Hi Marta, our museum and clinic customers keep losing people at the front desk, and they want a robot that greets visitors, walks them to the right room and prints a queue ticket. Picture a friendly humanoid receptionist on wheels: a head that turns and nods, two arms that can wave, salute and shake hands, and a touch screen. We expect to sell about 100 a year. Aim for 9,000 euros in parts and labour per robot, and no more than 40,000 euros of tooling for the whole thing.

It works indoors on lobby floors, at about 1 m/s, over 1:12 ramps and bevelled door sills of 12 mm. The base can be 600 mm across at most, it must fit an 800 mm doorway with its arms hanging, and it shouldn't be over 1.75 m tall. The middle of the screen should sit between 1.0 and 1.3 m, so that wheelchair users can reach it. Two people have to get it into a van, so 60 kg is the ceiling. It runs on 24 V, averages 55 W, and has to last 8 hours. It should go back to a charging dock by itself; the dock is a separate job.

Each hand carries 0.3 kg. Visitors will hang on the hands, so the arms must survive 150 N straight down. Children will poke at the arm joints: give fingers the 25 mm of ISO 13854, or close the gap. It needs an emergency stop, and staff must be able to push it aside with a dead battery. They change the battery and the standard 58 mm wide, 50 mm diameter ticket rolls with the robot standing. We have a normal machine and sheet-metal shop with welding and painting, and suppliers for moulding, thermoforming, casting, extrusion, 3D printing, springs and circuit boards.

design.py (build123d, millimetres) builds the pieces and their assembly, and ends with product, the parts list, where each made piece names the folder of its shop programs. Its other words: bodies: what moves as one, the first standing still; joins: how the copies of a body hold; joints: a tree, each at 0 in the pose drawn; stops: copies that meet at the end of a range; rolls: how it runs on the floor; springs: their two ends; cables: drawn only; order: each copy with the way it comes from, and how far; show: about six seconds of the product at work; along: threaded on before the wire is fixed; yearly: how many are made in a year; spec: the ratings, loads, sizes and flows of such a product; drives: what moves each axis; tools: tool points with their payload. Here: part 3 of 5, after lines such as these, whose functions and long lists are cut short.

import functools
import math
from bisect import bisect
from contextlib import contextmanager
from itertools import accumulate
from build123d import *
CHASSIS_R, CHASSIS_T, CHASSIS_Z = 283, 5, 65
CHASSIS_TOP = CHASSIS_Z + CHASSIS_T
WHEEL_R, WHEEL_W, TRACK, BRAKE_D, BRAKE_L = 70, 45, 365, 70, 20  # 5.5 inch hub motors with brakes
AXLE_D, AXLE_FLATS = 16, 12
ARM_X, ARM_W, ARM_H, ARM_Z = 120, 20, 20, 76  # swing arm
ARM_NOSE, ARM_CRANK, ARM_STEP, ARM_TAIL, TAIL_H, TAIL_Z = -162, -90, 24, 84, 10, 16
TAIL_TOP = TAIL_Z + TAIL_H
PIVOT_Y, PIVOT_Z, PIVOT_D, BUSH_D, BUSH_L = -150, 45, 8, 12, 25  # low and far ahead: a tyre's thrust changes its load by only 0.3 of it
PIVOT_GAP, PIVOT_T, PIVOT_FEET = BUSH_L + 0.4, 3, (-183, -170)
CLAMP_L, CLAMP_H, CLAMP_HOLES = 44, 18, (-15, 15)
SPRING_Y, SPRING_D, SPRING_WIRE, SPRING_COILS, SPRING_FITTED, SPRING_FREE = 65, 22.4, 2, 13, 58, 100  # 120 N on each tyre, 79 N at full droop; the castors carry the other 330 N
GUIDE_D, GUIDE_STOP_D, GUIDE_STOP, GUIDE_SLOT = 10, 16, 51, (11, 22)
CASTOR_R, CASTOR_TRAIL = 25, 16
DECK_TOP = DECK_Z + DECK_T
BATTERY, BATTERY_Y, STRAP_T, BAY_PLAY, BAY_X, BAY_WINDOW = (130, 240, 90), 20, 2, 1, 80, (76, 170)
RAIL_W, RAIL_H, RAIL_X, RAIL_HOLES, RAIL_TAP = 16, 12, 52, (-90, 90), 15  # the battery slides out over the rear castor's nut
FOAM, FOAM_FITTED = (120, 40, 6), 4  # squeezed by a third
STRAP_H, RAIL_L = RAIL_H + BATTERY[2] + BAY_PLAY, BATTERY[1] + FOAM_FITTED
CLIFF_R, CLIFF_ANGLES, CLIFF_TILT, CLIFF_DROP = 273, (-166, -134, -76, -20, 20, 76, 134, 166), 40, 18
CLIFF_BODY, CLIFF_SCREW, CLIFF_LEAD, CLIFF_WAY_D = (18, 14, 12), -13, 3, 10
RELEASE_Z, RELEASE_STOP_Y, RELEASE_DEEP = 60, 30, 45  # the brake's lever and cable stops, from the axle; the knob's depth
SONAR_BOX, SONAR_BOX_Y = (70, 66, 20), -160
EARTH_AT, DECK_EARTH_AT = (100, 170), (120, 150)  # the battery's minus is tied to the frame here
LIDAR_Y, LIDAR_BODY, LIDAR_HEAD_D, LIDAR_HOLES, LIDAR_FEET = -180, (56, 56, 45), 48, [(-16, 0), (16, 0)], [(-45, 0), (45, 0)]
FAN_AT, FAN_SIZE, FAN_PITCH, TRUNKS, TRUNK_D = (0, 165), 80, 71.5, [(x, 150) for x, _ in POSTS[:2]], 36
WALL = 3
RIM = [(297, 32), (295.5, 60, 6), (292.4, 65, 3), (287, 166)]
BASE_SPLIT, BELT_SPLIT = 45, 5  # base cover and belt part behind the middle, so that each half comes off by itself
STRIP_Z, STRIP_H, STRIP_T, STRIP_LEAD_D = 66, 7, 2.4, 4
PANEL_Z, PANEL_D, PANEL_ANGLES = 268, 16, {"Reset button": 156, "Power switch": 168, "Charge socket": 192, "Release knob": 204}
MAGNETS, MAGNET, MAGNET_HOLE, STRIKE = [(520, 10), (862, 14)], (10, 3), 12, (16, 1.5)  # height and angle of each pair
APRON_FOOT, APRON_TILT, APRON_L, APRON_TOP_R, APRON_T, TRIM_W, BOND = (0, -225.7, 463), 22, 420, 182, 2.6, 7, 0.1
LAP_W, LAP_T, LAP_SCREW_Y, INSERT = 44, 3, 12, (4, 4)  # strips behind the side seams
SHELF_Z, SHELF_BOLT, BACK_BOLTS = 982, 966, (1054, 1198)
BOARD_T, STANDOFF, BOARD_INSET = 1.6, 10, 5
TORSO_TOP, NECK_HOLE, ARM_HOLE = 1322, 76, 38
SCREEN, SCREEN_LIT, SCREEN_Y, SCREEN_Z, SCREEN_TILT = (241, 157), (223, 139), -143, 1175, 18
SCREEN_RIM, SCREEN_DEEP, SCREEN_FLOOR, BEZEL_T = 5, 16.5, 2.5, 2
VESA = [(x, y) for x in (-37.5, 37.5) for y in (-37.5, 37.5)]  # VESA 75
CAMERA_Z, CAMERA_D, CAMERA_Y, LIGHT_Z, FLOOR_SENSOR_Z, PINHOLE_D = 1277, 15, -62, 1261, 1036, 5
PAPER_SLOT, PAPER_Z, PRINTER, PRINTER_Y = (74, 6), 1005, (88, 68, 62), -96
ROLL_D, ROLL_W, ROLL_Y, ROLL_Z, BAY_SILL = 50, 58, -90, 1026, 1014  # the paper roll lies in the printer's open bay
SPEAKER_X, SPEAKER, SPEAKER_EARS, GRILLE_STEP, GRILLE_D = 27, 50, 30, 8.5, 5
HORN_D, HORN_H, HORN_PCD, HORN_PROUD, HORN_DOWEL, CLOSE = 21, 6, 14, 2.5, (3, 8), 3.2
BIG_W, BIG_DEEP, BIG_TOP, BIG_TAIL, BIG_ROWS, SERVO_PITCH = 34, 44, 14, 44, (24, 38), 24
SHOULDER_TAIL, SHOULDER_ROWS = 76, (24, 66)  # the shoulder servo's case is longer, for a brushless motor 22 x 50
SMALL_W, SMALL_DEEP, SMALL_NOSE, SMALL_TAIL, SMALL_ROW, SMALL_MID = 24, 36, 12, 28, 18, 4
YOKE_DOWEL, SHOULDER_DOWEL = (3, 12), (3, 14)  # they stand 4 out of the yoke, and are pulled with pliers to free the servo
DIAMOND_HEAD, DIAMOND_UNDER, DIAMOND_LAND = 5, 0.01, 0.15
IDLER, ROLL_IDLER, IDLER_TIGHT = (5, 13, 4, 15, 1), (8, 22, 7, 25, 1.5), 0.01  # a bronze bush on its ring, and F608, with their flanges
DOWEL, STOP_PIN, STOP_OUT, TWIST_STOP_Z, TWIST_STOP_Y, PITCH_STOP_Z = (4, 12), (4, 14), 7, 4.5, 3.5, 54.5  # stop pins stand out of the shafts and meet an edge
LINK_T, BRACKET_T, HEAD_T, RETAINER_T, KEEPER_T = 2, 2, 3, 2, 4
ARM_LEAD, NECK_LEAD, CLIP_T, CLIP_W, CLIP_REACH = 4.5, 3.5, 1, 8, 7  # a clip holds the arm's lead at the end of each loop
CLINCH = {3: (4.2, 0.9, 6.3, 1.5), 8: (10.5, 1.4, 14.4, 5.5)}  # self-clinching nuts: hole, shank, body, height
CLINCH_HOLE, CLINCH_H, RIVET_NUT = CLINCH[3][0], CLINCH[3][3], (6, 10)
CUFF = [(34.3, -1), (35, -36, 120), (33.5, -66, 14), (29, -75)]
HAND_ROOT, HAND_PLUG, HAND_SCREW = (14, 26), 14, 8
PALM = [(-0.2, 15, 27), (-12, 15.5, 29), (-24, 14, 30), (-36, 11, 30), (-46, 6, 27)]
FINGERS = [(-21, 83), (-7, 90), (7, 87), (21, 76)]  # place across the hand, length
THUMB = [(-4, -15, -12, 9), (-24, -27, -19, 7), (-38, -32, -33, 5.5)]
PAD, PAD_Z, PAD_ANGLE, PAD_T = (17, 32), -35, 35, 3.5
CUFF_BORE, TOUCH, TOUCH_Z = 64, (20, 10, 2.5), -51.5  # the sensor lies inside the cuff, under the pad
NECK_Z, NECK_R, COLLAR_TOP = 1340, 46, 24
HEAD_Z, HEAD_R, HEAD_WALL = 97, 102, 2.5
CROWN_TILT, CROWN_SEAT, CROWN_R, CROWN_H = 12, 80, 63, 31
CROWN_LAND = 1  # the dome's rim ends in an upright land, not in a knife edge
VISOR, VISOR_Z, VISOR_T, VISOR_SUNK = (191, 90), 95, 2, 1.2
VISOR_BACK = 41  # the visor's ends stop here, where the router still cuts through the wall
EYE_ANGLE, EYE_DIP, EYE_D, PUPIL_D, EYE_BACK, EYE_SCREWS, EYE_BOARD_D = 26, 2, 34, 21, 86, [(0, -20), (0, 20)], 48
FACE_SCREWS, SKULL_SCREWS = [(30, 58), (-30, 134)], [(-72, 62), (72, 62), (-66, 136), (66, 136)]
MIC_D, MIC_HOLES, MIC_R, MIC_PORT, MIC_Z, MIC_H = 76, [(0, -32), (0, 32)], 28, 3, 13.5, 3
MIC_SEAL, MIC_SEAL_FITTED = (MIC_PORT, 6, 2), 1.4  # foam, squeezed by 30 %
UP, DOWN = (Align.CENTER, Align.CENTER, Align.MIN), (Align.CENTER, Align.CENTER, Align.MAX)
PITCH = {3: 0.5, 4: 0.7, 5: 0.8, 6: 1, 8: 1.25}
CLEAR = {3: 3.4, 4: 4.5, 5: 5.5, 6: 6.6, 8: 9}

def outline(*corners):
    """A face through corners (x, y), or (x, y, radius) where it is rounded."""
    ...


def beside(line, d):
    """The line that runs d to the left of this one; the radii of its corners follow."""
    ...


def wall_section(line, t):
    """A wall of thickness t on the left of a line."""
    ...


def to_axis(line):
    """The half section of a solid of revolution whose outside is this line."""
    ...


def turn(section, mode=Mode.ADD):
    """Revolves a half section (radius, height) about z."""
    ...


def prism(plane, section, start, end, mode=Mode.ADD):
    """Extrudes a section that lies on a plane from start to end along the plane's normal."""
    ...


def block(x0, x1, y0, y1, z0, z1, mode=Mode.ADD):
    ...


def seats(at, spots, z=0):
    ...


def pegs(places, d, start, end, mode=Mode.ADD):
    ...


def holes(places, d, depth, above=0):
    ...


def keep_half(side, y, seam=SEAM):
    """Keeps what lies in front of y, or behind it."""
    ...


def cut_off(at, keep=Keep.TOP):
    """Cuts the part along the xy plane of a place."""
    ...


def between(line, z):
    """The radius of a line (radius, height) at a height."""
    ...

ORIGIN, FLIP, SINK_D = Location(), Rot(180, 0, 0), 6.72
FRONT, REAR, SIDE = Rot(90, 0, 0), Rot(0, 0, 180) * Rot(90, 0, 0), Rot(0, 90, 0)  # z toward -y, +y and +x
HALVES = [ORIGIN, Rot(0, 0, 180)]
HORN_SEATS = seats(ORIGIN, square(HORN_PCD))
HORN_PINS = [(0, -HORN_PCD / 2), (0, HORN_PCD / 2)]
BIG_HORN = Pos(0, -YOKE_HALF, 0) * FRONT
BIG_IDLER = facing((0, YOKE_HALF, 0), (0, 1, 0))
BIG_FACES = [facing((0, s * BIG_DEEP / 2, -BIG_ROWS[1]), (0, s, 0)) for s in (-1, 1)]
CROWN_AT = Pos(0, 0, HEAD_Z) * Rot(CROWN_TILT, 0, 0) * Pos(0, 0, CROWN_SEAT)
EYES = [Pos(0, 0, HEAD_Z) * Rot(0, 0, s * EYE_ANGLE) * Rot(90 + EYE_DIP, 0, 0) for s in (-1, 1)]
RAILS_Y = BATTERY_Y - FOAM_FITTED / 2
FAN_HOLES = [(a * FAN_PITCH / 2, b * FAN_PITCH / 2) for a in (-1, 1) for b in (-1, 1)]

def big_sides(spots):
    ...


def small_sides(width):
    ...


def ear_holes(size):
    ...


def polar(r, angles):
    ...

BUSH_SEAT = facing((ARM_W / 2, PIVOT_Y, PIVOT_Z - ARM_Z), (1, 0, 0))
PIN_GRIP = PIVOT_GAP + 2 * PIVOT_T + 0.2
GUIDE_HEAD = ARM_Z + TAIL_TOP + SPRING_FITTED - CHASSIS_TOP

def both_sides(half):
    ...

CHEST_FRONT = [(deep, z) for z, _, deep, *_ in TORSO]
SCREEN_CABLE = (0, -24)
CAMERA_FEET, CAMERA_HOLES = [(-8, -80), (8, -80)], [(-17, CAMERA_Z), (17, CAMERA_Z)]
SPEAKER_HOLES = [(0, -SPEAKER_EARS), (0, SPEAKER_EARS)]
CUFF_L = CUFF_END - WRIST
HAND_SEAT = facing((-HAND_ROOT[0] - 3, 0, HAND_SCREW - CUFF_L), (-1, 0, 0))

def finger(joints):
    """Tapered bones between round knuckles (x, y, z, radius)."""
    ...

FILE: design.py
def make_left_hand():
    """The palm faces -x."""
    # Palm and fingers are one stiff piece
    with BuildPart() as hand:
        for z, thick, wide in PALM:
            with BuildSketch(Plane.XY.offset(z)):
                Ellipse(thick, wide)
        loft()
        with BuildSketch(Plane.XY.offset(-1)):
            Ellipse(*HAND_ROOT)
        extrude(amount=HAND_PLUG + 1)
        chamfer(hand.edges().group_by(Axis.Z)[-1], 0.8)
        for y, length in FINGERS:
            finger([(1, y * 0.9, -24, 7.4), (2, y, -length * 0.62, 6.5), (2, y, -length * 0.8, 5.9), (0.5, y, 5.2 - length, 5.2)])
        finger(THUMB)
        holes([Pos(0, 0, CUFF_L) * HAND_SEAT], 2.3, 16)
    return hand.part


def make_right_hand():
    with BuildPart() as hand:
        add(make_left_hand())
        mirror(about=Plane.YZ, mode=Mode.REPLACE)
    return hand.part


def make_wrist_pad():
    """Bonded to the right cuff, over the touch sensor."""
    with BuildPart() as pad:
        turn(to_axis(beside(CUFF[::-1], -PAD_T)))
        with BuildSketch(Plane.YZ.rotated((0, 0, PAD_ANGLE))):
            with Locations((0, PAD_Z)):
                SlotOverall(2 * PAD[1], 2 * PAD[0], rotation=90)
        extrude(amount=50, mode=Mode.INTERSECT)
        turn(to_axis(beside(CUFF[::-1], -0.05)), Mode.SUBTRACT)
    return pad.part


# ================================================================ neck and head; the origin is on the pitch axis
def make_collar():
    """A ball that the head nods on; the torso shells close in its groove."""
    top, groove = TORSO_TOP - NECK_Z, NECK_HOLE / 2 - 0.2
    lip = top - WALL - 2.5
    with BuildPart() as collar:
        Sphere(NECK_R)
        turn(to_axis([(NECK_R + 1.5, top + 0.2), (NECK_R - 2, top + 7)]))
        block(-60, 60, -60, 60, top + 0.2, COLLAR_TOP, Mode.INTERSECT)
        with BuildPart(mode=Mode.SUBTRACT) as room:
            Sphere(NECK_R - 2)
            cut_off(Pos(0, 0, top + 2.5))
        turn(to_axis([(groove + 4, lip - 2), (groove + 4, lip), (groove, lip), (groove, top + 1)]))
        holes([ORIGIN], 2 * groove - 4, 30)
    return collar.part


def head_shell(side):
    with BuildPart() as shell:
        with Locations((0, 0, HEAD_Z)):
            Sphere(HEAD_R)
        cut_off(CROWN_AT, Keep.BOTTOM)
        with BuildPart(mode=Mode.SUBTRACT) as room:
            with Locations((0, 0, HEAD_Z)):
                Sphere(HEAD_R - HEAD_WALL)
            cut_off(CROWN_AT * Pos(0, 0, -HEAD_WALL), Keep.BOTTOM)
        holes([CROWN_AT], 2 * CROWN_R - 16, 2 * HEAD_WALL)
        Sphere(NECK_R + 1.5, mode=Mode.SUBTRACT)
        with BuildPart() as bosses:
            pegs(seats(FRONT, SKULL_SCREWS), 10, -100, 100)
            if side < 0:
                pegs(seats(FRONT, FACE_SCREWS), 9, BIG_W / 2 + HEAD_T, 110)
                pegs(seats(FRONT, [(-x, z) for x, z in FACE_SCREWS]), 9, 0, 110)
            with Locations((0, 0, HEAD_Z)):
                Sphere(HEAD_R - 1.6, mode=Mode.INTERSECT)
        block(-120, 120, *sorted((0, 120 * side)), -10, 250, Mode.INTERSECT)
    return shell.part


def visor_face(more=0):
    with BuildSketch() as outer:
        with Locations((0, VISOR_Z)):
            RectangleRounded(VISOR[0] + 2 * more, VISOR[1] + 2 * more, VISOR[1] / 2 - 3 + more)
    return outer.sketch.face()

def make_face_shell():
    """The walls of the visor's recess stand square to the ball, so that they leave no thin lip at its ends."""
    with BuildPart() as floor:
        with Locations((0, 0, HEAD_Z)):
            Sphere(HEAD_R - VISOR_SUNK)
        prism(Plane.XZ, visor_face(0.3), VISOR_BACK - 0.8, 120, Mode.INTERSECT)
    with BuildPart() as face:
        add(head_shell(-1))
        thicken(floor.faces().filter_by(GeomType.SPHERE), 2 * VISOR_SUNK, mode=Mode.SUBTRACT)
        pegs(EYES, EYE_D + 0.1, EYE_BACK, 120, Mode.SUBTRACT)
        pegs(seats(REAR, FACE_SCREWS), 9, 0, BIG_W / 2)  # these two bosses reach the rear bracket
        holes(seats(REAR, FACE_SCREWS, BIG_W / 2), 2.3, 13)
        holes(seats(REAR, [(-x, z) for x, z in SKULL_SCREWS]), 2.3, 12)
        holes(seats(REAR, [(-x, z) for x, z in FACE_SCREWS], -BIG_W / 2 - HEAD_T), 2.3, 13)
    return face.part


def make_skull_shell():
    with BuildPart() as skull:
        add(head_shell(1))
        holes(seats(REAR, SKULL_SCREWS, 3), CLEAR[3], 3)
        holes(seats(REAR, SKULL_SCREWS, 3), 6.4, 0, 100)
    return skull.part


MICS = polar(MIC_R, range(30, 360, 60))


def make_crown():
    """Each microphone has a port and a duct of its own."""
    rise, board = CROWN_H - CROWN_LAND, MIC_Z + BOARD_T
    r = (CROWN_R ** 2 + rise ** 2) / 2 / rise
    with BuildPart() as crown:
        with Locations((0, 0, CROWN_H - r)):
            Sphere(r)
            Sphere(r - 2, mode=Mode.SUBTRACT)
        pegs([ORIGIN], 2 * CROWN_R, 0, CROWN_H + 1, Mode.INTERSECT)
        turn(outline((CROWN_R - 7, 0), (CROWN_R - 1, 0), (CROWN_R - 2.5, 2), (CROWN_R - 7, 2)))
        with BuildPart() as ducts:
            pegs(seats(ORIGIN, MICS), MIC_PORT + 4, board + MIC_H + MIC_SEAL_FITTED, CROWN_H)
            pegs(seats(ORIGIN, MIC_HOLES), 6, board, CROWN_H)
            with Locations((0, 0, CROWN_H - r)):
                Sphere(r - 1, mode=Mode.INTERSECT)
        holes(seats(ORIGIN, MICS, CROWN_H), MIC_PORT, CROWN_H - board)
        pegs(seats(ORIGIN, MIC_HOLES), 1.7, board, board + 6, Mode.SUBTRACT)
    return crown.part


VISOR_R = HEAD_R - VISOR_SUNK + BOND


def make_visor():
    with BuildPart() as visor:
        with Locations((0, 0, HEAD_Z)):
            Sphere(VISOR_R + VISOR_T)
            Sphere(VISOR_R, mode=Mode.SUBTRACT)
        prism(Plane.XZ, visor_face(), VISOR_BACK, 120, Mode.INTERSECT)
        pegs(EYES, EYE_D + 0.4, EYE_BACK, 120, Mode.SUBTRACT)
    return visor.part


def make_eye_ring():
    """Light guide of an eye; z is measured from the middle of the head."""
    front = VISOR_R + 1.2
    with BuildPart() as ring:
        turn(outline((EYE_D / 2 - 1.5, EYE_BACK), (EYE_D / 2, EYE_BACK), (EYE_D / 2, front - 0.8), (PUPIL_D / 2, front + 0.2), (PUPIL_D / 2, front - 2), (PUPIL_D / 2 - 2, front - 2),
                     (PUPIL_D / 2 - 2, front - 4), (EYE_D / 2 - 1.5, front - 6)))
        for _, y in EYE_SCREWS:
            prism(Plane.XY, outline((-3.2, y * 0.8), (3.2, y * 0.8), (3.2, y * 1.16, 3), (-3.2, y * 1.16, 3)), EYE_BACK, EYE_BACK + 7)
        holes(seats(ORIGIN, EYE_SCREWS, EYE_BACK + 7), 1.7, 7)
    return ring.part


def make_pupil():
    with BuildPart() as pupil:
        turn(to_axis([(PUPIL_D / 2 - 0.05, 0), (PUPIL_D / 2 - 0.05, 2.2), (PUPIL_D / 4, 2.8, 30), (0, 2.8)]))
    return pupil.part


def make_eye_board():
    with BuildPart() as bare:
        Cylinder(EYE_BOARD_D / 2, BOARD_T, align=UP)
        holes(seats(ORIGIN, EYE_SCREWS, BOARD_T), 2.4, BOARD_T)
    return bare.part


def make_head_bracket():
    # One on each side of the neck's servo; the large holes pass the other one's bosses, or the driver for its screws
    row, top = BIG_ROWS[1], FACE_SCREWS[1][1] + 10
    with BuildPart() as bracket:
        prism(Plane.XZ, outline(*both_sides([(18, row - 7, 2), (18, row + 2, 4), (39, 49, 4), (39, top, 6)])), BIG_W / 2, BIG_W / 2 + HEAD_T)
        face = Pos(0, -BIG_W / 2 - HEAD_T) * FRONT
        holes(seats(face, FACE_SCREWS + [(-SERVO_PITCH / 2, row), (SERVO_PITCH / 2, row)]), CLEAR[3], HEAD_T)
        holes(seats(face, [(-x, z) for x, z in FACE_SCREWS]), 10, HEAD_T)
        holes(seats(face, [(0, HEAD_Z)]), 44, HEAD_T)
    return bracket.part


# ================================================================ bought parts
SCREW_HEADS = {"ISO4762": {4: (7, 4), 5: (8.5, 5), 6: (10, 6), 8: (13, 8)}, "ISO7380": {3: (5.7, 1.65), 4: (7.6, 2.2), 5: (9.5, 2.75), 8: (14, 4.4)}, "ISO10642": {3: (SINK_D, 1.86)},
               "TAPPING": {2.2: (4.2, 1.8), 2.9: (5.5, 2.4), 4.2: (8, 3.5)}}


def make_screw(norm, d, length):
    (head, high), r = SCREW_HEADS[norm][d], d / 2
    tip = [(0.1 * d, -length), (r, 0.8 * d - length)] if norm == "TAPPING" else [(r - 0.12 * d, -length), (r, 0.12 * d - length)]
    crown = {"ISO4762": [(r, 0), (head / 2, 0), (head / 2, 0.9 * high), (0.45 * head, high)], "ISO10642": [(r, -high), (head / 2, 0)],
             "ISO7380": [(r, 0), (head / 2, 0), (head / 2, 0.15 * high), (0.44 * head, 0.5 * high), (0.24 * head, high)],
             "TAPPING": [(r, 0), (head / 2, 0), (head / 2, 0.55 * high), (0.33 * head, high)]}[norm]
    with BuildPart() as screw:
        turn(to_axis(tip + crown))
        with BuildSketch(Plane.XY.offset(crown[-1][1])):
            RegularPolygon(0.2 * head if norm != "ISO4762" else 0.27 * head, 6)
        extrude(amount=-0.55 * high, mode=Mode.SUBTRACT)
    return screw.part


def make_ring(bore, outside, length):
    with BuildPart() as ring:
        Cylinder(outside / 2, length, align=UP)
        Cylinder(bore / 2, length, align=UP, mode=Mode.SUBTRACT)
    return ring.part


def make_grommet(hole, length):
    # Rubber, 0.4 tight in its hole; drawn without its ribs
    r = hole / 2
    with BuildPart() as grommet:
        turn(outline((r - 1, -length), (r - 0.4, -length), (r + 0.2, 0.6 - length), (r + 0.2, 0), (r + 1.5, 0), (r + 1.5, 1), (r - 1, 1, 0.8)))
    return grommet.part


def make_clinch_nut(d):
    hole, shank, body, high = CLINCH[d]
    with BuildPart() as nut:
        turn(outline((d / 2, -shank), (hole / 2, -shank), (hole / 2, 0), (body / 2, 0), (body / 2, high), (d / 2, high)))
    return nut.part


def make_insert():
    # Set with heat; drawn without its knurls
    with BuildPart() as insert:
        Cylinder(INSERT[0] / 2 + 0.05, INSERT[1], align=DOWN)
        Cylinder(3 / 2, INSERT[1], align=DOWN, mode=Mode.SUBTRACT)
    return insert.part


def make_magnet():
    with BuildPart() as magnet:
        Cylinder(MAGNET[0] / 2, MAGNET[1], align=UP)
        chamfer(magnet.edges().filter_by(GeomType.CIRCLE), 0.2)
    return magnet.part


def make_battery_foam():
    with BuildPart() as foam:
        Box(*FOAM, align=DOWN)
    return foam.part


def make_nut(d, flats, high):
    with BuildPart() as nut:
        with BuildSketch():
            RegularPolygon(flats / 2, 6, major_radius=False)
            Circle(d / 2, mode=Mode.SUBTRACT)
        extrude(amount=high)
    return nut.part


def make_clip(groove, outside, thick, mouth, lug=0):
    with BuildPart() as clip:
        add(make_ring(groove, outside, thick))
        if lug:
            with BuildSketch():
                Circle(groove / 2 + lug)
                Circle(groove / 2 + 1, mode=Mode.SUBTRACT)
                Rectangle(outside, mouth + 2 * lug, align=(Align.MIN, Align.CENTER), mode=Mode.INTERSECT)
            extrude(amount=thick)
            holes(seats(ORIGIN, [(groove / 2 + lug / 2 - 0.5, s * (mouth + lug) / 2) for s in (-1, 1)], thick), 2, thick)
        block(0, outside, -mouth / 2, mouth / 2, 0, thick, Mode.SUBTRACT)
    return clip.part


def make_dowel(d, length):
    with BuildPart() as pin:
        Cylinder(d / 2, length, align=UP)
        chamfer(pin.edges().filter_by(GeomType.CIRCLE), d / 10)
    return pin.part


def make_diamond_pin(d, length):
    """A dowel whose head, at z = 0, is relieved to two lands on the x axis."""
    r, land = (d - DIAMOND_UNDER) / 2, DIAMOND_LAND * d / 2
    with BuildPart() as pin:
        add(make_dowel(d, length))
        with BuildSketch():
            Circle(d)
            with BuildSketch(mode=Mode.SUBTRACT):
                add(outline(*both_sides([(0.2 * r, -0.7 * r), (r, -land), (r, land), (0.2 * r, 0.7 * r)])))
                Circle(r, mode=Mode.INTERSECT)
        extrude(amount=DIAMOND_HEAD, mode=Mode.SUBTRACT)
    return pin.part


def make_outer_ring(size, race):
    """The shields lie 0.3 below the faces of the ring."""
    _, outside, wide, *flange = size
    with BuildPart() as ring:
        add(make_ring(race + 0.1, outside, wide))
        holes([Pos(0, 0, wide), FLIP], (race + outside) / 2 + 0.4, 0.3)
        if flange:
            turn(outline((outside / 2, wide - flange[1]), (flange[0] / 2, wide - flange[1]), (flange[0] / 2, wide), (outside / 2, wide)))
    return ring.part


CLIP_EYE = (0, -CLIP_REACH, ARM_LEAD / 2 + CLIP_T)


def make_lead_clip():
    # The lead runs along x. Drawn screwed shut, with its two tabs as one
    eye = [Pos(*CLIP_EYE) * SIDE]
    with BuildPart() as clip:
        prism(Plane.XY, outline(*both_sides([(CLIP_W / 2, -CLIP_REACH), (CLIP_W / 2, 4, 3)])), 0, CLIP_T)
        pegs(eye, ARM_LEAD + 2 * CLIP_T - 0.1, -CLIP_W / 2, CLIP_W / 2)
        pegs(eye, ARM_LEAD - 0.1, -CLIP_W, CLIP_W, Mode.SUBTRACT)
        holes([Pos(0, 0, CLIP_T)], CLOSE, CLIP_T)
    return clip.part


def make_horn():
    with BuildPart() as horn:
        Cylinder(HORN_D / 2, HORN_H, align=DOWN)
        holes(HORN_SEATS, 3, HORN_H)
        holes(seats(ORIGIN, HORN_PINS), HORN_DOWEL[0] + 0.02, HORN_H)
    return horn.part


SOCKET_ROW = 32
BIG_SPOTS, SHOULDER_SPOTS = ([(y, z) for y in (-SERVO_PITCH / 2, SERVO_PITCH / 2) for z in rows] for rows in (BIG_ROWS, SHOULDER_ROWS))
BIG_SOCKETS = [Pos(x, BIG_DEEP / 2, -SOCKET_ROW) * REAR for x in (-7.5, 7.5)]
SMALL_SOCKETS = [Pos(x, -SMALL_NOSE, -SOCKET_ROW) * FRONT for x in (-6, 6)]


def sockets(places, size=(9, 5), deep=4):
    """Keyed sockets for plugs."""
    for at in places:
        prism(Plane(at), outline((-size[0] / 2, -size[1] / 2), (size[0] / 2, -size[1] / 2), (size[0] / 2, size[1] / 2 - 1.5), (size[0] / 2 - 1.5, size[1] / 2), (-size[0] / 2, size[1] / 2)), -deep, 0, Mode.SUBTRACT)


def make_big_servo(tail, spots, idler):
    half, d = BIG_W / 2, idler[0]
    with BuildPart() as case:
        prism(Plane.XZ, outline((-half, -tail, 2), (half, -tail, 2), (half, BIG_TOP, 8), (-half, BIG_TOP, 8)), -BIG_DEEP / 2, BIG_DEEP / 2)
        pegs([BIG_IDLER], 1.5 * d, -HORN_PROUD, 0)
        holes([BIG_HORN], HORN_D + 0.1, HORN_H + 0.05)
        holes(big_sides(spots) + BIG_FACES, 3, 7)
        holes([BIG_IDLER], d, d + 3)
        sockets(BIG_SOCKETS, (5, 9))
    return case.part


def make_small_servo():
    half = SMALL_W / 2
    with BuildPart() as case:
        prism(Plane.XY, outline((-half, -SMALL_NOSE, 2), (half, -SMALL_NOSE, 2), (half, SMALL_TAIL, 3), (-half, SMALL_TAIL, 3)), -HORN_PROUD - SMALL_DEEP, -HORN_PROUD)
        holes([ORIGIN], HORN_D + 0.1, HORN_H + 0.05)
        holes(small_sides(SMALL_W), 3, 6)
        sockets(SMALL_SOCKETS, (5, 9))
    return case.part


AXLE_END, BRAKE_X = ARM_X - ARM_W / 2 - 4 - TRACK / 2, -WHEEL_W / 2 - 1.5 - BRAKE_L / 2


def make_hub_stator():
    """Along x, from the middle of the tyre; the axle points to -x, through the brake."""
    with BuildPart() as stator:
        pegs([SIDE], AXLE_D, AXLE_END, 16)
        pegs([SIDE], 96, -12, 12)
        for s in (-1, 1):
            block(AXLE_END, BRAKE_X, -10, 10, *sorted((s * AXLE_FLATS / 2, s * 10)), Mode.SUBTRACT)
        pegs([SIDE], BRAKE_D, BRAKE_X - BRAKE_L / 2, BRAKE_X + BRAKE_L / 2)
        pegs([Pos(BRAKE_X, 0)], 8, BRAKE_D / 2 - 2, RELEASE_Z + 5)  # release lever
        for s in (-1, 1):  # a stop for its cable on either side
            block(BRAKE_X - 4, BRAKE_X + 4, *sorted((s * (RELEASE_STOP_Y - 3), s * RELEASE_STOP_Y)), 10, RELEASE_Z + 5)
    return stator.part


def make_hub_wheel():
    half = WHEEL_W / 2
    with BuildPart() as wheel:
        section = outline((AXLE_D / 2 + 0.03, -half + 2), (52, -half + 2), (54, -half), (WHEEL_R, -half, 10), (WHEEL_R, half, 10), (54, half), (52, half - 2), (0, half - 2), (0, 16.05),
                          (AXLE_D / 2 + 0.03, 16.05), (AXLE_D / 2 + 0.03, 12.05), (48.5, 12.05), (48.5, -12.05), (AXLE_D / 2 + 0.03, -12.05))
        revolve(Plane(origin=(0, 0, 0), x_dir=(0, 0, 1), z_dir=(0, 1, 0)) * section, Axis.X)
    return wheel.part


def make_castor_stem():
    with BuildPart() as stem:
        turn(to_axis([(6, CHASSIS_Z - 12), (6, CHASSIS_Z - 6), (18, CHASSIS_Z - 6), (18, CHASSIS_Z), (4, CHASSIS_Z), (4, CHASSIS_Z + 14)]))
        block(-15, 15, -20, 20, 0, 100, Mode.INTERSECT)  # flats for a spanner
    return stem.part


def make_castor_fork():
    top = CHASSIS_Z - 6.05
    with BuildPart() as fork:
        prism(Plane.YZ, outline((-16, top), (-16, top - 8), (CASTOR_TRAIL - 4, CASTOR_R - 9, 5), (CASTOR_TRAIL + 9, CASTOR_R - 6, 5), (17, top)), -13, 13)
        block(-10.5, 10.5, -30, 40, 0, top - 7, Mode.SUBTRACT)
        pegs([ORIGIN], 36, top - 7, top)
        holes([Pos(0, 0, top)], 12.1, 6)
        pegs([Pos(0, CASTOR_TRAIL, CASTOR_R) * SIDE], 6, -14.5, 14.5)
    return fork.part


def make_castor_wheel():
    with BuildPart() as wheel:
        turn(outline((3.03, -10.4), (8, -10.4), (9, -9), (CASTOR_R, -9, 4), (CASTOR_R, 9, 4), (9, 9), (8, 10.4), (3.03, 10.4)))
    return wheel.part


BATTERY_SOCKET, LIDAR_SOCKET = Pos(30, BATTERY[1] / 2, 60) * REAR, Pos(0, LIDAR_BODY[1] / 2, 25) * REAR


def make_battery():
    with BuildPart() as pack:
        Box(*BATTERY, align=UP)
        fillet(pack.edges(), 3)
        sockets([BATTERY_SOCKET], (16, 9), 8)
        prism(Plane.YZ, outline(*[(BATTERY[1] / 2 - y, z) for y, z in ((0, 50), (22, 50), (22, 82), (5, 82), (5, 70), (0, 70))]), -50, 10, Mode.SUBTRACT)  # grip
    return pack.part


def unit_sockets(size, end):
    """A row of sockets in one end of a cased module."""
    count = round(size[1] / 23)
    return [Pos(end * size[0] / 2, (k - (count - 1) / 2) * 20, size[2] / 2) * Rot(0, 0, 90 * end) * FRONT for k in range(count)]


def make_unit(size, hole=3, fins=0):
    """A cased module with two ears."""
    ears = ear_holes(size)
    with BuildPart() as unit:
        with BuildSketch():
            RectangleRounded(*size[:2], 3)
        extrude(amount=size[2])
        with BuildSketch():
            RectangleRounded(2 * ears[1][0] + 10, 0.6 * size[1], 3)
        extrude(amount=2)
        holes(seats(ORIGIN, ears, 2), CLEAR[hole], 2)
        if fins:
            with Locations((0, 0, size[2])):
                with GridLocations(size[0] / (fins + 1), 1, fins, 1):
                    Box(size[0] / (fins + 1) / 2, size[1], 6, align=DOWN, mode=Mode.SUBTRACT)
        sockets([at for s in (-1, 1) for at in unit_sockets(size, s)])
    return unit.part


def make_printer():
    """The roll drops into its bay from the front, over the head and the cutter; the lip of the mouth reaches into the belly's slot."""
    mouth, half, lip = PAPER_Z - SHELF_Z, ROLL_W / 2 + 0.5, 3.5 - between(CHEST_FRONT, PAPER_Z) - PRINTER_Y
    y, z, r = ROLL_Y - PRINTER_Y, ROLL_Z - SHELF_Z + 0.5, ROLL_D / 2 + 0.5
    with BuildPart() as printer:
        add(make_unit(PRINTER))
        block(-half - 1.5, half + 1.5, lip, 0, mouth + 0.6 - PAPER_SLOT[1] / 2, mouth - 0.6 + PAPER_SLOT[1] / 2)
        block(-half, half, lip, y, mouth - 1, mouth + 1, Mode.SUBTRACT)
        prism(Plane.YZ, outline((y + r, 100), (y + r, z - r, r), (y - r, z - r, r), (y - r, 100)), -half, half, Mode.SUBTRACT)
        block(-half, half, lip, y, BAY_SILL - SHELF_Z, 100, Mode.SUBTRACT)
    return printer.part


def make_lidar():
    """Hangs head down; z = 0 is the top of the deck."""
    with BuildPart() as lidar:
        with BuildSketch(Plane.XY.offset(1)):
            RectangleRounded(*LIDAR_BODY[:2], 6)
        extrude(amount=LIDAR_BODY[2])
        turn(to_axis([(LIDAR_HEAD_D / 2 - 3, -21), (LIDAR_HEAD_D / 2, 1)]))
        holes(seats(ORIGIN, LIDAR_HOLES, LIDAR_BODY[2] + 1), 3, 7)
        sockets([LIDAR_SOCKET])
    return lidar.part


def make_sensor_head(d, deep):
    with BuildPart() as head:
        turn(to_axis([(d / 2 - 1, -deep), (d / 2, 1 - deep), (d / 2, 0.1), (d / 2 + 1, 0.1), (d / 2 + 0.6, 1.2)]))
        holes([Pos(0, 0, 1.2)], d - 3, 0.6)
    return head.part


def make_cliff_sensor():
    (long, wide, high), window = CLIFF_BODY, Pos(CLIFF_LEAD, -2, -8) * Rot(180 - CLIFF_TILT, 0, 0)
    with BuildPart() as sensor:
        block(CLIFF_LEAD - long / 2, CLIFF_LEAD + long / 2, -wide / 2, wide / 2, -high, 0)
        cut_off(window, Keep.BOTTOM)
        block(CLIFF_SCREW - 5, 0, -5, 5, -2, 0)
        holes([Pos(CLIFF_SCREW, 0)], CLEAR[3], 2)
        holes(seats(window, [(-4, 0), (4, 0)]), 5, 1)
    return sensor.part


def make_floor_sensor():
    """z = 0 is the outside of the chest."""
    with BuildPart() as sensor:
        pegs([ORIGIN], PINHOLE_D - 0.1, -10, 0)
        block(-9, 9, -5, 5, -17, -10)
        holes([ORIGIN], PINHOLE_D - 2, 0.3)
    return sensor.part


def make_touch_sensor():
    wide, high, thick = TOUCH
    with BuildPart() as sensor:
        with Locations((0, 0, -high / 2)):
            add(make_ring(CUFF_BORE - 0.1 - 2 * thick, CUFF_BORE - 0.1, high))
        block(0, CUFF_BORE, -wide / 2, wide / 2, -high, high, Mode.INTERSECT)
    return sensor.part


def make_fan():
    with BuildPart() as fan:
        with BuildSketch():
            RectangleRounded(FAN_SIZE, FAN_SIZE, 4)
            Circle(FAN_SIZE / 2 - 2, mode=Mode.SUBTRACT)
            Circle(16)
            with PolarLocations(26, 7):
                Rectangle(28, 4)
        extrude(amount=15)
        holes(seats(ORIGIN, FAN_HOLES, 15), CLEAR[4], 15)
    return fan.part


def make_light_strip(side):
    with BuildPart() as strip:
        turn(wall_section([(between(RIM, z) + 0.05, z) for z in (STRIP_Z + STRIP_H, STRIP_Z)], STRIP_T))
        keep_half(side, BASE_SPLIT)
    return strip.part


def make_panel_part(d, head, high, deep):
    """A round switch or socket; z = 0 is the panel's face."""
    with BuildPart() as part:
        turn(to_axis([(d / 2 - 2, -deep), (d / 2 - 2, -12), (d / 2, -12), (d / 2, 0), (head / 2, 0), (head / 2, high - 1), (head / 2 - 1, high)]))
        holes([Pos(0, 0, high)], d - 4, 1)
    return part.part


def make_release_knob():
    with BuildPart() as knob:
        turn(to_axis([(6, -RELEASE_DEEP), (6, -12), (PANEL_D / 2, -12), (PANEL_D / 2, 0), (9.5, 0), (9.5, 3), (4, 3), (4, 14), (14, 14), (14, 22, 3), (0, 22)]))
    return knob.part


def make_stop_button():
    with BuildPart() as button:
        turn(to_axis([(9.5, -38), (9.5, -14), (11, -14), (11, 0), (14.5, 0), (14.5, 7), (9, 7), (9, 13), (19, 13), (19, 22, 6), (0, 24)]))
    return button.part


def make_display():
    with BuildPart() as display:
        with BuildSketch():
            RectangleRounded(SCREEN[0] - 2, SCREEN[1] - 2, 6)
        extrude(amount=SCREEN_DEEP - SCREEN_FLOOR - BEZEL_T)
        with BuildSketch():
            RectangleRounded(SCREEN_LIT[0] - 0.6, SCREEN_LIT[1] - 0.6, 2)
        extrude(amount=SCREEN_DEEP - SCREEN_FLOOR - 0.3)
        holes(seats(FLIP, VESA), 4, 7)
        sockets([Pos(*SCREEN_CABLE) * FLIP])
    return display.part


def make_camera():
    with BuildPart() as camera:
        Box(24, 22, 9, align=UP)
        Box(44, 10, 2, align=UP)
        pegs([ORIGIN], CAMERA_D - 1, 0, 24)
        holes([Pos(0, 0, 24)], 7, 1)
        block(-5, 5, LIGHT_Z - CAMERA_Z - 4, 0, 0, 9)
        pegs([Pos(0, LIGHT_Z - CAMERA_Z)], PINHOLE_D - 1, 0, 34)  # light sensor
        holes(seats(ORIGIN, [(x, 0) for x, _ in CAMERA_HOLES], 2), CLEAR[3], 2)
    return camera.part


def make_speaker():
    with BuildPart() as speaker:
        with BuildSketch():
            Circle(SPEAKER / 2)
            SlotOverall(2 * SPEAKER_EARS + 9, 10, rotation=90)
        extrude(amount=4)
        holes(seats(ORIGIN, SPEAKER_HOLES), 7, 0, CLINCH_H)
        turn(to_axis([(SPEAKER / 2 - 2, 4), (13, 14), (15, 14), (15, 24)]))
        turn(to_axis([(SPEAKER / 2 - 5, 0), (8, 9)]), Mode.SUBTRACT)
        holes(seats(ORIGIN, SPEAKER_HOLES, 4), CLEAR[3], 4)
    return speaker.part


def make_microphones():
    with BuildPart() as array:
        pegs([ORIGIN], MIC_D, 0, BOARD_T)
        pegs(seats(ORIGIN, MICS), MIC_SEAL[1], BOARD_T, BOARD_T + MIC_H)
        holes(seats(ORIGIN, MICS, BOARD_T + MIC_H), 2, 1)
        block(-8, 8, -6, 6, -5, 0)
        holes(seats(ORIGIN, MIC_HOLES, BOARD_T), 2.4, BOARD_T)
    return array.part


# ================================================================ the pieces, what they are made of and how they look
WHITE, NAVY, GREY, BLACK = "#f1f4f3 paint", "#14304c paint", "#566a70 paint", "black paint"
ALU, BENT_ALU, STEEL, BAR = "aluminium 6061-T6", "aluminium 5052-H32", "mild steel S235", "free-cutting steel 11SMnPb30"
MADE = {
    (STEEL, BLACK): ["Chassis plate", "Ballast bar", "Column tube", "Column foot", "Column top"],
    (STEEL, "zinc steel"): ["Swing arm", "Axle clamp", "Pivot bracket"],
    ("structural steel S355", "zinc steel"): ["Short yoke", "Long yoke"],
    ("steel DC01", "zinc steel"): ["Battery plate", "Battery strap", "Magnet strike"],
    (BAR, "zinc steel"): ["Spring post", "Deck post"],
    ("steel C45", "blackened steel"): ["Pivot pin", "Shoulder shaft"],
    ("spring steel", "blackened steel"): ["Wheel spring"],
    ("brass C360", "nickel"): ["Dock contact"],
    (BENT_ALU, BLACK): ["Deck", "Recess liner"],
    (BENT_ALU, "aluminium"): ["Lidar bracket", "Rim bracket", "Lower ring", "Upper ring", "Waist ring", "Computer tray", "Power tray", "Chest bracket", "Back bracket", "Camera bracket",
                              "Printer shelf", "Servo bracket", "Servo angle", "Shoulder keeper", "Twist retainer", "Forearm link", "Elbow link", "Head bracket"],
    (ALU, "aluminium"): ["Shoulder beam", "Shoulder housing", "Bearing spacer", "Twist housing", "Spindle", "Battery rail", "Upper link"],
    ("ABS", WHITE): ["Base rim", "Rear rim", "Front skirt", "Rear skirt", "Waist panel", "Apron", "Chest shell", "Belly panel", "Back shell"],
    ("ABS", GREY): ["Base top", "Rear top", "Lower band", "Rear band"],
    ("ABS", "#11608f paint"): ["Belt", "Rear belt"],
    ("PC", "#07080c plastic"): ["Visor"],
    ("acrylic", "black plastic"): ["Screen bezel"],
    ("acetal (POM)", "white plastic"): ["Foot bush"],
    ("PA12", "light grey plastic"): ["Rim block", "Band block", "Cliff holder"],
    ("PA12", WHITE): ["Screen housing", "Shoulder shell A", "Shoulder shell B", "Shoulder cap", "Shoulder cowl", "Upper arm cover", "Elbow cover", "Knuckle", "Forearm cover", "Cuff", "Left hand",
                      "Right hand", "Collar", "Face shell", "Skull shell"],
    ("PA12", "white plastic"): ["Lower lap", "Upper lap", "Left lap", "Right lap", "Chest lip"],
    ("PA12", NAVY): ["Shoulder band", "Upper arm band", "Forearm band"],
    ("PA12", "#242b28 paint"): ["Wrist pad"],
    ("PA12", "#26348c paint"): ["Crown"],
    ("resin", "#c3c8f4 plastic"): ["Eye ring"],
    ("resin", "#161c54 plastic"): ["Pupil"],
    ("FR4", "green plastic"): ["Power board", "Controller board", "Eye board"],
}


def spot(at, point=(0, 0, 0)):
    return [round(v, 3) for v in (at * Pos(*point)).position]


def way(at, vector=(0, 0, 1)):
    return [round(v, 5) for v in (at * Pos(*vector)).position - at.position]


def threads(places, d, depth, male=False, pitch=None):
    return [{"male": male, "d": d, "pitch": pitch or PITCH[d], "from": spot(at), "to": spot(at, (0, 0, -depth))} for at in places]


def bought(name, grams, finish="black plastic", material="ABS", **words):
    return {"bought": name, "grams": grams, "finish": finish, "material": material, **words}


# Each servo's clutch slips at its peak torque, so that an arm that is pulled gives way until it lies in line with the pull; the encoder sits behind the clutch, and a slip stops the wheels.
# The shoulder servo's motor holds 21 mN m; through 350:1 at 65 % that is 4.7 N m
def servo(piece, name, grams, case_threads):
    return {piece: bought(name, grams - 8, "#26282c paint", ALU, threads=case_threads), f"{piece} horn": bought(name, 8, "steel", "steel C45", threads=threads(HORN_SEATS, 3, HORN_H))}


def big_threads(spots, idler):
    return threads(big_sides(spots) + BIG_FACES, 3, 7) + threads([BIG_IDLER], idler[0], idler[0] + 3)


HUB_MOTOR = "5.5 inch brushless hub motor 24 V 100 W with encoder, sealed bearings, tyre, and a spring-applied brake 4 N m 24 V 10 W with release lever"
CASTOR = "swivel castor 50 mm with M8 stem"
# Machine screws in metal, and the castors' stems, take medium thread locker; those that pass through ABS have a dry nylon patch.
SCREWS = {**{f"Button screw {size}": f"ISO7380 {size}" for size in ("M3x6", "M3x8", "M3x10", "M3x12", "M3x25", "M4x6", "M4x8", "M4x12", "M5x10", "M8x16")},
          **{f"Cap screw {size}": f"ISO4762 {size}" for size in ("M4x20", "M5x8", "M5x12", "M5x16", "M6x16", "M6x35", "M8x20")}, "Sunk screw M3x8": "ISO10642 M3x8",
          "Tapping screw 2.2": "TAPPING 2.2x6.5", "Tapping screw 2.9": "TAPPING 2.9x13", "Tapping screw 4.2": "TAPPING 4.2x16"}
BOUGHT = {
    **{piece: {"bought": size} for piece, size in SCREWS.items()},
    **servo("Shoulder servo", "brushless bus servo 24 V 40 W, steel gears 350:1, 4.7 N m continuous, 9.7 N m peak, output 1.5 kN radial, overload clutch, absolute encoder", 330,
            big_threads(SHOULDER_SPOTS, ROLL_IDLER)),
    **servo("Hinge servo", "bus servo 24 V 20 W, steel gears 160:1, 4.5 N m, output 0.9 kN radial, overload clutch, absolute encoder", 165, big_threads(BIG_SPOTS, IDLER)),
    **servo("Twist servo", "bus servo 24 V 12 W, steel gears 350:1, 4.2 N m, overload clutch, absolute encoder", 75, threads(small_sides(SMALL_W), 3, 6)),
    "Hub motor stator": bought(HUB_MOTOR, 1550, "steel", "steel C45"),
    "Hub motor wheel": bought(HUB_MOTOR, 1200, "black rubber", ALU),
    "Castor stem": bought(CASTOR, 55, "zinc steel", STEEL, threads=threads([Pos(0, 0, CHASSIS_Z + 14)], 8, 14, True)),
    "Castor fork": bought(CASTOR, 70, "zinc steel", STEEL),
    "Castor wheel": bought(CASTOR, 40, "dark grey plastic", "PA6"),
    "Castor nut": bought("self-clinching nut M8 with knurled shank", 5, "zinc steel", STEEL, threads=threads([Pos(0, 0, CLINCH[8][3])], 8, CLINCH[8][1] + CLINCH[8][3])),
    "Clinch nut": {"bought": "CLINCH M3"},
    # Drawn without the bulge that setting raises behind the wall
    "Rivet nut": bought("knurled flush rivet nut M4", 1, "zinc steel", STEEL, threads=threads([Pos(0, 0, RIVET_NUT[1])], 4, RIVET_NUT[1])),
    "Magnet": {"bought": "MAGNET 10x3"},
    "Battery foam": bought("self-adhesive foam pad 120 x 40 x 6", 4, "black rubber", "foam"),
    "Pivot bush": bought("sintered bronze bush 8 x 12 x 25", 11, "bronze", "sintered bronze"),
    "Pivot clip": {"bought": "DIN6799 7", "flexible": True},
    "Dock washer": {"bought": "DIN137 M8"},
    "Idler shim": bought("shim ring DIN 988 5 x 10 x 0.5", 0.2, "steel", "spring steel"),
    "Roll shim": bought("shim ring DIN 988 8 x 14 x 0.5", 0.4, "steel", "spring steel"),
    "Insert": {"bought": "INSERT M3x4"},
    "Lead clip": bought("nylon P-clip for a 4.5 mm lead", 0.3, "black plastic", "PA6"),
    "Shaft circlip": bought("circlip DIN 471 30 x 1.5", 3.3, "blackened steel", "spring steel", flexible=True),
    "Spindle circlip": bought("circlip DIN 471 25 x 1.2", 1.9, "blackened steel", "spring steel", flexible=True),
    "Dowel": {"bought": "ISO2338 4x12"},
    "Horn dowel": {"bought": "ISO2338 3x8"},
    "Yoke dowel": {"bought": "ISO2338 3x12"},
    "Shoulder dowel": {"bought": "ISO2338 3x14"},
    **{piece: bought(f"hardened diamond locating pin {d} x {length}, straight, with a head {DIAMOND_HEAD} long", grams, "steel", "bearing steel 100Cr6")
       for piece, (d, length), grams in (("Diamond pin", DOWEL, 1), ("Horn diamond pin", HORN_DOWEL, 0.4), ("Yoke diamond pin", YOKE_DOWEL, 0.6), ("Shoulder diamond pin", SHOULDER_DOWEL, 0.7))},
    "Stop pin": bought("hardened dowel pin ISO 8734 4 x 14", 1.4, "steel", "bearing steel 100Cr6"),
    "Standoff": {"bought": "STANDOFF M3x10"},
    "Twist bearing inner": {"bought": "BEARING 6805"},
    "Twist bearing outer": {"bought": "BEARING 6805"},
    "Shoulder bearing inner": bought("ball bearing 6806-2Z 30 x 42 x 7, static rating 3.6 kN", 9, "steel", "bearing steel 100Cr6"),
    "Shoulder bearing outer": bought("ball bearing 6806-2Z 30 x 42 x 7, static rating 3.6 kN", 17, "steel", "bearing steel 100Cr6"),
    "Idler bearing inner": bought("flanged bronze bush 8 x 13 x 4, faces relieved by 0.3, with hardened ring 5 x 8 x 4", 1, "steel", "bearing steel 100Cr6"),
    "Idler bearing outer": bought("flanged bronze bush 8 x 13 x 4, faces relieved by 0.3, with hardened ring 5 x 8 x 4", 3, "bronze", "bronze CuSn8"),
    "Roll bearing inner": bought("flanged ball bearing F608-2Z 8 x 22 x 7, static rating 1.35 kN", 3.5, "steel", "bearing steel 100Cr6"),
    "Roll bearing outer": bought("flanged ball bearing F608-2Z 8 x 22 x 7, static rating 1.35 kN", 9.5, "steel", "bearing steel 100Cr6"),
    "Battery": bought("lithium battery pack 24 V 25 Ah with 40 A fuse, protection board and thermistor", 4500, "#1f4f9a plastic"),
    "Wheel driver": bought("dual hub motor driver 24 V 2 x 15 A", 430, "black paint", ALU),
    "Cliff sensor": bought("infrared time-of-flight cliff sensor 5 V", 6),
    "Floor sensor": bought("USB time-of-flight sensor, 8 x 8 zones over 45 degrees, 4 m, 5 V", 5),
    "Sonar head": bought("ultrasonic sensor head 14 mm 5 V", 4),
    "Sonar module": bought("four-channel ultrasonic module 5 V with RS-485", 70),
    "Dock receiver": bought("infrared beacon receiver 8 mm 5 V", 2),
    "Touch sensor": bought("capacitive touch sensor 24 V with RS-485, on a flexible board", 2, "green plastic", "FR4"),
    # Strip and trim come from the reel; they are drawn as laid, without their butt joints
    "Light strip": bought("self-adhesive red LED strip 5 V 1.7 W, 7 x 2.4", 20, "#a51f3f plastic", "PVC"),
    "Rear light strip": bought("self-adhesive red LED strip 5 V 1.3 W, 7 x 2.4", 15, "#a51f3f plastic", "PVC"),
    "Apron trim": bought("self-adhesive edge trim, dark grey", 70, "#2c3a3e plastic", "TPE"),
    "Ring terminal": bought("ring terminal M3, 14 mm pad", 1.5, "brass", "brass C260"),
    "Earth lug": bought("ring terminal M5, 14 mm pad", 1.3, "brass", "brass C260"),
    # The slits of these two are drawn shut
    "Shaft grommet": bought("slit rubber sleeve grommet for an 11 mm hole, 7 long", 0.4, "black rubber", "rubber"),
    "Spindle grommet": bought("slit rubber sleeve grommet for a 13 mm hole, 6 long", 0.4, "black rubber", "rubber"),
    "Yoke grommet": bought("rubber grommet for a 14 mm hole, 3 long", 0.3, "black rubber", "rubber"),
    "Screen grommet": bought("rubber grommet for a 16 mm hole, 2 long", 0.3, "black rubber", "rubber"),
    "Beam grommet": bought("rubber grommet for a 16 mm hole, 15 long", 1, "black rubber", "rubber"),
    "Deck grommet": bought("rubber grommet for a 36 mm hole, 5 long", 1, "black rubber", "rubber"),
    "Lidar": bought("lidar 270 degrees 20 m 12 V 3 W", 190, threads=threads(seats(ORIGIN, LIDAR_HOLES, LIDAR_BODY[2] + 1), 3, 7)),
    "Fan": bought("fan 80 x 15, 5 V 1 W", 60),
    "Power switch": bought("latching push switch 16 mm 24 V 5 A", 18, "steel", "stainless steel 304", threads=threads([ORIGIN], PANEL_D, 12, True, 1)),
    "Reset button": bought("push button 16 mm 24 V 5 A", 15, "steel", "stainless steel 304", threads=threads([ORIGIN], PANEL_D, 12, True, 1)),
    "Charge socket": bought("charging socket GX16 24 V 5 A", 16, "steel", "zinc", threads=threads([ORIGIN], PANEL_D, 12, True, 1)),
    "Release knob": bought("twist-lock pull knob 16 mm with two Bowden cables and a break contact", 140, "red plastic", threads=threads([ORIGIN], PANEL_D, 12, True, 1)),
    "Panel nut": bought("panel nut M16 x 1", 3, "nickel", "brass C360", threads=threads([Pos(0, 0, 3)], PANEL_D, 3, False, 1)),
    "Stop button": bought("emergency stop switch 22 mm, latching, two break contacts, 24 V 5 A", 45, "red plastic", threads=threads([ORIGIN], 22, 14, True, 1)),
    "Stop button nut": bought("panel nut M22 x 1", 3, threads=threads([Pos(0, 0, 5)], 22, 5, False, 1)),
    "Navigation computer": bought("fanless navigation computer 12 V 12 W with attitude sensor", 620, "dark grey paint", ALU),
    "Interaction computer": bought("fanless interaction computer 12 V 10 W with wireless", 560, "dark grey paint", ALU),
    "Converter 12 V": bought("DC converter 24 V to 12 V 72 W", 110, "aluminium", ALU),
    "Converter 5 V": bought("DC converter 24 V to 5 V 25 W", 90, "aluminium", ALU),
    "Amplifier": bought("audio amplifier module 12 V 2 x 5 W", 60, "black paint", ALU),

    "Printer": bought("58 mm thermal kiosk printer 12 V with cutter, roll bay and a platen that flips open", 260),
    "Paper roll": bought("thermal paper roll 58 x 50", 100, "white plastic", "card", prop=True),
    "Display": bought("10.1 inch touch display 12 V 5 W, VESA 75", 520, "#fbfdff plastic", threads=threads(seats(FLIP, VESA), 4, 7)),
    "Camera": bought("USB camera module 8 MP 5 V with light sensor", 14),
    "Speaker": bought("speaker 50 mm 4 ohm 5 W", 65),
    "Microphone array": bought("USB six-microphone array module 5 V", 22, "green plastic", "FR4"),
    "Microphone seal": bought("self-adhesive foam ring 3 x 6 x 2", 0.02, "black rubber", "foam"),
}

# ================================================================ assembly: where each copy goes, what it moves with, and in which order
PLACES, BODIES, JOINS, JOINTS, DRIVES, STOPS, SPRINGS, CABLES, TOOLS, TYRES, ORDER = {}, {"frame": []}, [], [], [], [], [], [], [], [], []
benches = [ORDER]
ABOVE, BELOW, AHEAD, BEHIND = [0, 0, 1], [0, 0, -1], [0, -1, 0], [0, 1, 0]


def approach(source, travel):
    """From a direction; with no travel, by a path whose moves lead from the place outward."""
    return {"from": source, "travel": travel} if travel else {"path": source} if source else {}


def put_together(copies, source=None, travel=0):
    """One step: copies (piece, place, body) come in together. Returns their names."""
    names = []
    for piece, at, body in copies:
        PLACES.setdefault(piece, []).append(at)
        names.append(f"{piece}-{len(PLACES[piece])}")
        BODIES.setdefault(body, []).append(names[-1])
    benches[-1].append({"put": names, **approach(source, travel)})
    return names


def put(piece, at, source=None, travel=0, body="frame", join=None):
    name, = put_together([(piece, at, body)], source, travel)
    JOINS.extend([[name, *join]] if join else [])
    return name


def screw(piece, places, grip=0, body="frame", sunk=0):
    """Screws into seats, through what is grip thick."""
    sides = {}
    for at in places:
        sides.setdefault(tuple(way(at)), []).append((piece, at * Pos(0, 0, grip), body))
    for source, copies in sides.items():
        put_together(copies, list(source), float(SCREWS[piece].rpartition("x")[2]) + 2 + sunk)


@contextmanager
def aside(name, source, travel=0):
    """What is built on the bench first, and then comes in as one."""
    benches.append([])
    yield
    steps = benches.pop()
    benches[-1] += [{"group": name, "steps": steps}, {"put": [f"@{name}"], **approach(source, travel)}]


def clinch(sheet, nuts, body="frame", piece="Clinch nut"):
    """Presses self-clinching nuts into a sheet; nuts: seats on the face that their bodies stand on."""
    sides = {}
    for at in nuts:
        sides.setdefault(tuple(way(at)), []).append((piece, at, body))
    for source, copies in sides.items():
        JOINS.extend([nut, sheet, "press"] for nut in put_together(copies, list(source), 4))


def put_with_nuts(piece, at, nuts, source, travel, body="frame"):
    with aside(f"{piece.lower()} {len(PLACES.get(piece, [])) + 1}", source, travel):
        clinch(put(piece, at, body=body), nuts, body)


def behind(places, t):
    """The seats on the far face of a sheet."""
    return [at * Pos(0, 0, -t) * FLIP for at in places]


def joint(name, on, at, axis, limits=None, **words):
    JOINTS.append({"name": name, "type": "hinge", "on": on, "moves": name, "at": spot(at), "axis": way(at, axis), **({"range": [round(v, 2) for v in limits]} if limits else {}), **words})


def drive(name, motor, rated, peak, speed, **words):
    DRIVES.append({"joint": name, "by": motor, "rated": rated, "peak": peak, "speed": speed, **words})


def stop(name, at, *between):
    STOPS.append({"joint": name, "at": round(at, 2), "between": list(between)})


def stop_pin(name, seat, shaft, edge, middle, swing):
    """Presses a pin into a shaft; it meets an edge each way from the middle of the range."""
    pin = put("Stop pin", seat * Pos(0, 0, STOP_OUT - STOP_PIN[1]), way(seat), 20, name, (shaft, "press"))
    for s in (-1, 1):
        stop(name, middle + s * swing, pin, edge)


def horn_pins(at, part, body, source, travel, kind="Horn"):
    """A dowel centres a part on a servo's horn and a diamond pin clocks it; the lands lie across the line between the two."""
    pins = put_together([(f"{kind} {pin}", seat, body) for pin, seat in zip(("dowel", "diamond pin"), seats(at, HORN_PINS, -DIAMOND_HEAD))], source, travel)
    JOINS.extend([pin, part, "press"] for pin in pins)


def horn_screws(at, t, body, length="M3x8"):
    """Four screws hold a part of thickness t on a servo's horn."""
    screw(f"Button screw {length}", [at * seat for seat in HORN_SEATS], t, body)


def bearing(kind, at, housing, fixed, moving, travel):
    """Comes from +z; its outer ring is a press fit in the housing. Returns the inner ring."""
    outer, inner = put_together([(f"{kind} bearing outer", at, fixed), (f"{kind} bearing inner", at, moving)], way(at), travel)
    JOINS.append([outer, housing, "press"])
    return inner


def unit(piece, at, ears, size="Button screw M3x6"):
    put(piece, at, way(at), 20)
    screw(size, seats(at, ears), 2)


def running_gear(side, s):
    arm_body, wheel, x = f"{side} swing arm", f"{side} wheel", s * ARM_X
    pivot, hub = Pos(x, PIVOT_Y, PIVOT_Z) * Rot(0, 90 * s, 0), Pos(s * TRACK / 2, 0, WHEEL_R) * Rot(0, 0, 90 - 90 * s)
    put("Pivot bracket", Pos(x, PIVOT_Y, CHASSIS_Z) * Rot(0, 180, 0), BELOW, 10)
    screw("Cap screw M5x8", [Pos(x, y, CHASSIS_Z) * FLIP for y in PIVOT_FEET], PIVOT_T)
    with aside(f"{side} arm and bush", [[0, 68, 0], [0, 0, 60]]):
        arm = put("Swing arm", Pos(x, 0, ARM_Z), body=arm_body)
        put("Pivot bush", pivot * Pos(0, 0, -BUSH_L / 2), way(BUSH_SEAT), 30, arm_body, (arm, "press"))
    pin = pivot * Pos(0, 0, -PIVOT_GAP / 2 - PIVOT_T)
    put("Pivot pin", pin, way(pivot, (0, 0, -1)), 40)
    put("Pivot clip", pin * Pos(0, 0, PIN_GRIP + 0.05) * Rot(0, 0, 90 + 90 * s), BELOW, 25)
    motor = put_together([("Hub motor stator", hub, arm_body), ("Hub motor wheel", hub, wheel)], BELOW, 100)
    put("Axle clamp", Pos(x, 0, ARM_Z - 0.3), BELOW, 90, arm_body)
    screw("Cap screw M6x35", [Pos(x, y, ARM_Z - 0.3) * FLIP for y in CLAMP_HOLES], CLAMP_H, arm_body)  # from below, where the motor comes out
    spring = put("Wheel spring", Pos(x, SPRING_Y, ARM_Z + TAIL_TOP), ABOVE, 50)
    post = put("Spring post", Pos(x, SPRING_Y, CHASSIS_TOP), ABOVE, 95)
    screw("Cap screw M6x16", [Pos(x, SPRING_Y, CHASSIS_TOP) * FLIP], CHASSIS_T)
    top = ARM_Z + TAIL_TOP - PIVOT_Z
    run, rise = ARM_TAIL - PIVOT_Y, top - TAIL_H
    drop = math.degrees(math.asin((CHASSIS_TOP - PIVOT_Z) / math.hypot(rise, run)) - math.atan2(rise, run))
    run, rise = SPRING_Y + GUIDE_STOP_D / 2 - PIVOT_Y, CHASSIS_TOP + GUIDE_STOP - PIVOT_Z
    lift = math.degrees(math.atan2(rise, run) - math.asin(top / math.hypot(rise, run)))
    joint(arm_body, "frame", Pos(x, PIVOT_Y, PIVOT_Z), (1, 0, 0), (drop, lift))  # the wheel drops only where the floor does
    joint(wheel, arm_body, Pos(hub.position), (1, 0, 0))
    stop(arm_body, drop, arm, "Chassis plate-1")
    stop(arm_body, lift, arm, post)
    SPRINGS.append({"copy": spring, "from": [arm_body, [x, SPRING_Y, ARM_Z + TAIL_TOP]], "to": ["frame", [x, SPRING_Y, CHASSIS_TOP + GUIDE_HEAD]]})
    TYRES.append([wheel, motor[1]])
    # 900 degrees a second are 1.1 m/s, used only over floor that the floor sensor has just seen; the controller speeds up by 0.5 m/s2 at most.
    # Reversing, turning on the spot and over unseen floor the castors go 0.15 m/s: that stops in 15 mm, and the cliff sensors look 20 to 65 mm beyond them
    drive(wheel, motor, 3.5, 10, 900, brake=True)


BATTERY_AT, LIDAR_AT, SONAR_AT = Pos(0, BATTERY_Y, CHASSIS_TOP + RAIL_H), Pos(0, LIDAR_Y, DECK_TOP), Pos(0, SONAR_BOX_Y, CHASSIS_TOP)
EARTH, DECK_EARTH = Pos(*EARTH_AT, CHASSIS_TOP), Pos(*DECK_EARTH_AT, DECK_TOP)
BATTERY_PLATES = [Pos(0, RAILS_Y, CHASSIS_TOP + RAIL_H) * half * Pos(0, -RAIL_L / 2) * FRONT for half in HALVES]
PLATE_SCREWS = [(x, -RAIL_H / 2) for x in (-RAIL_X, RAIL_X)]
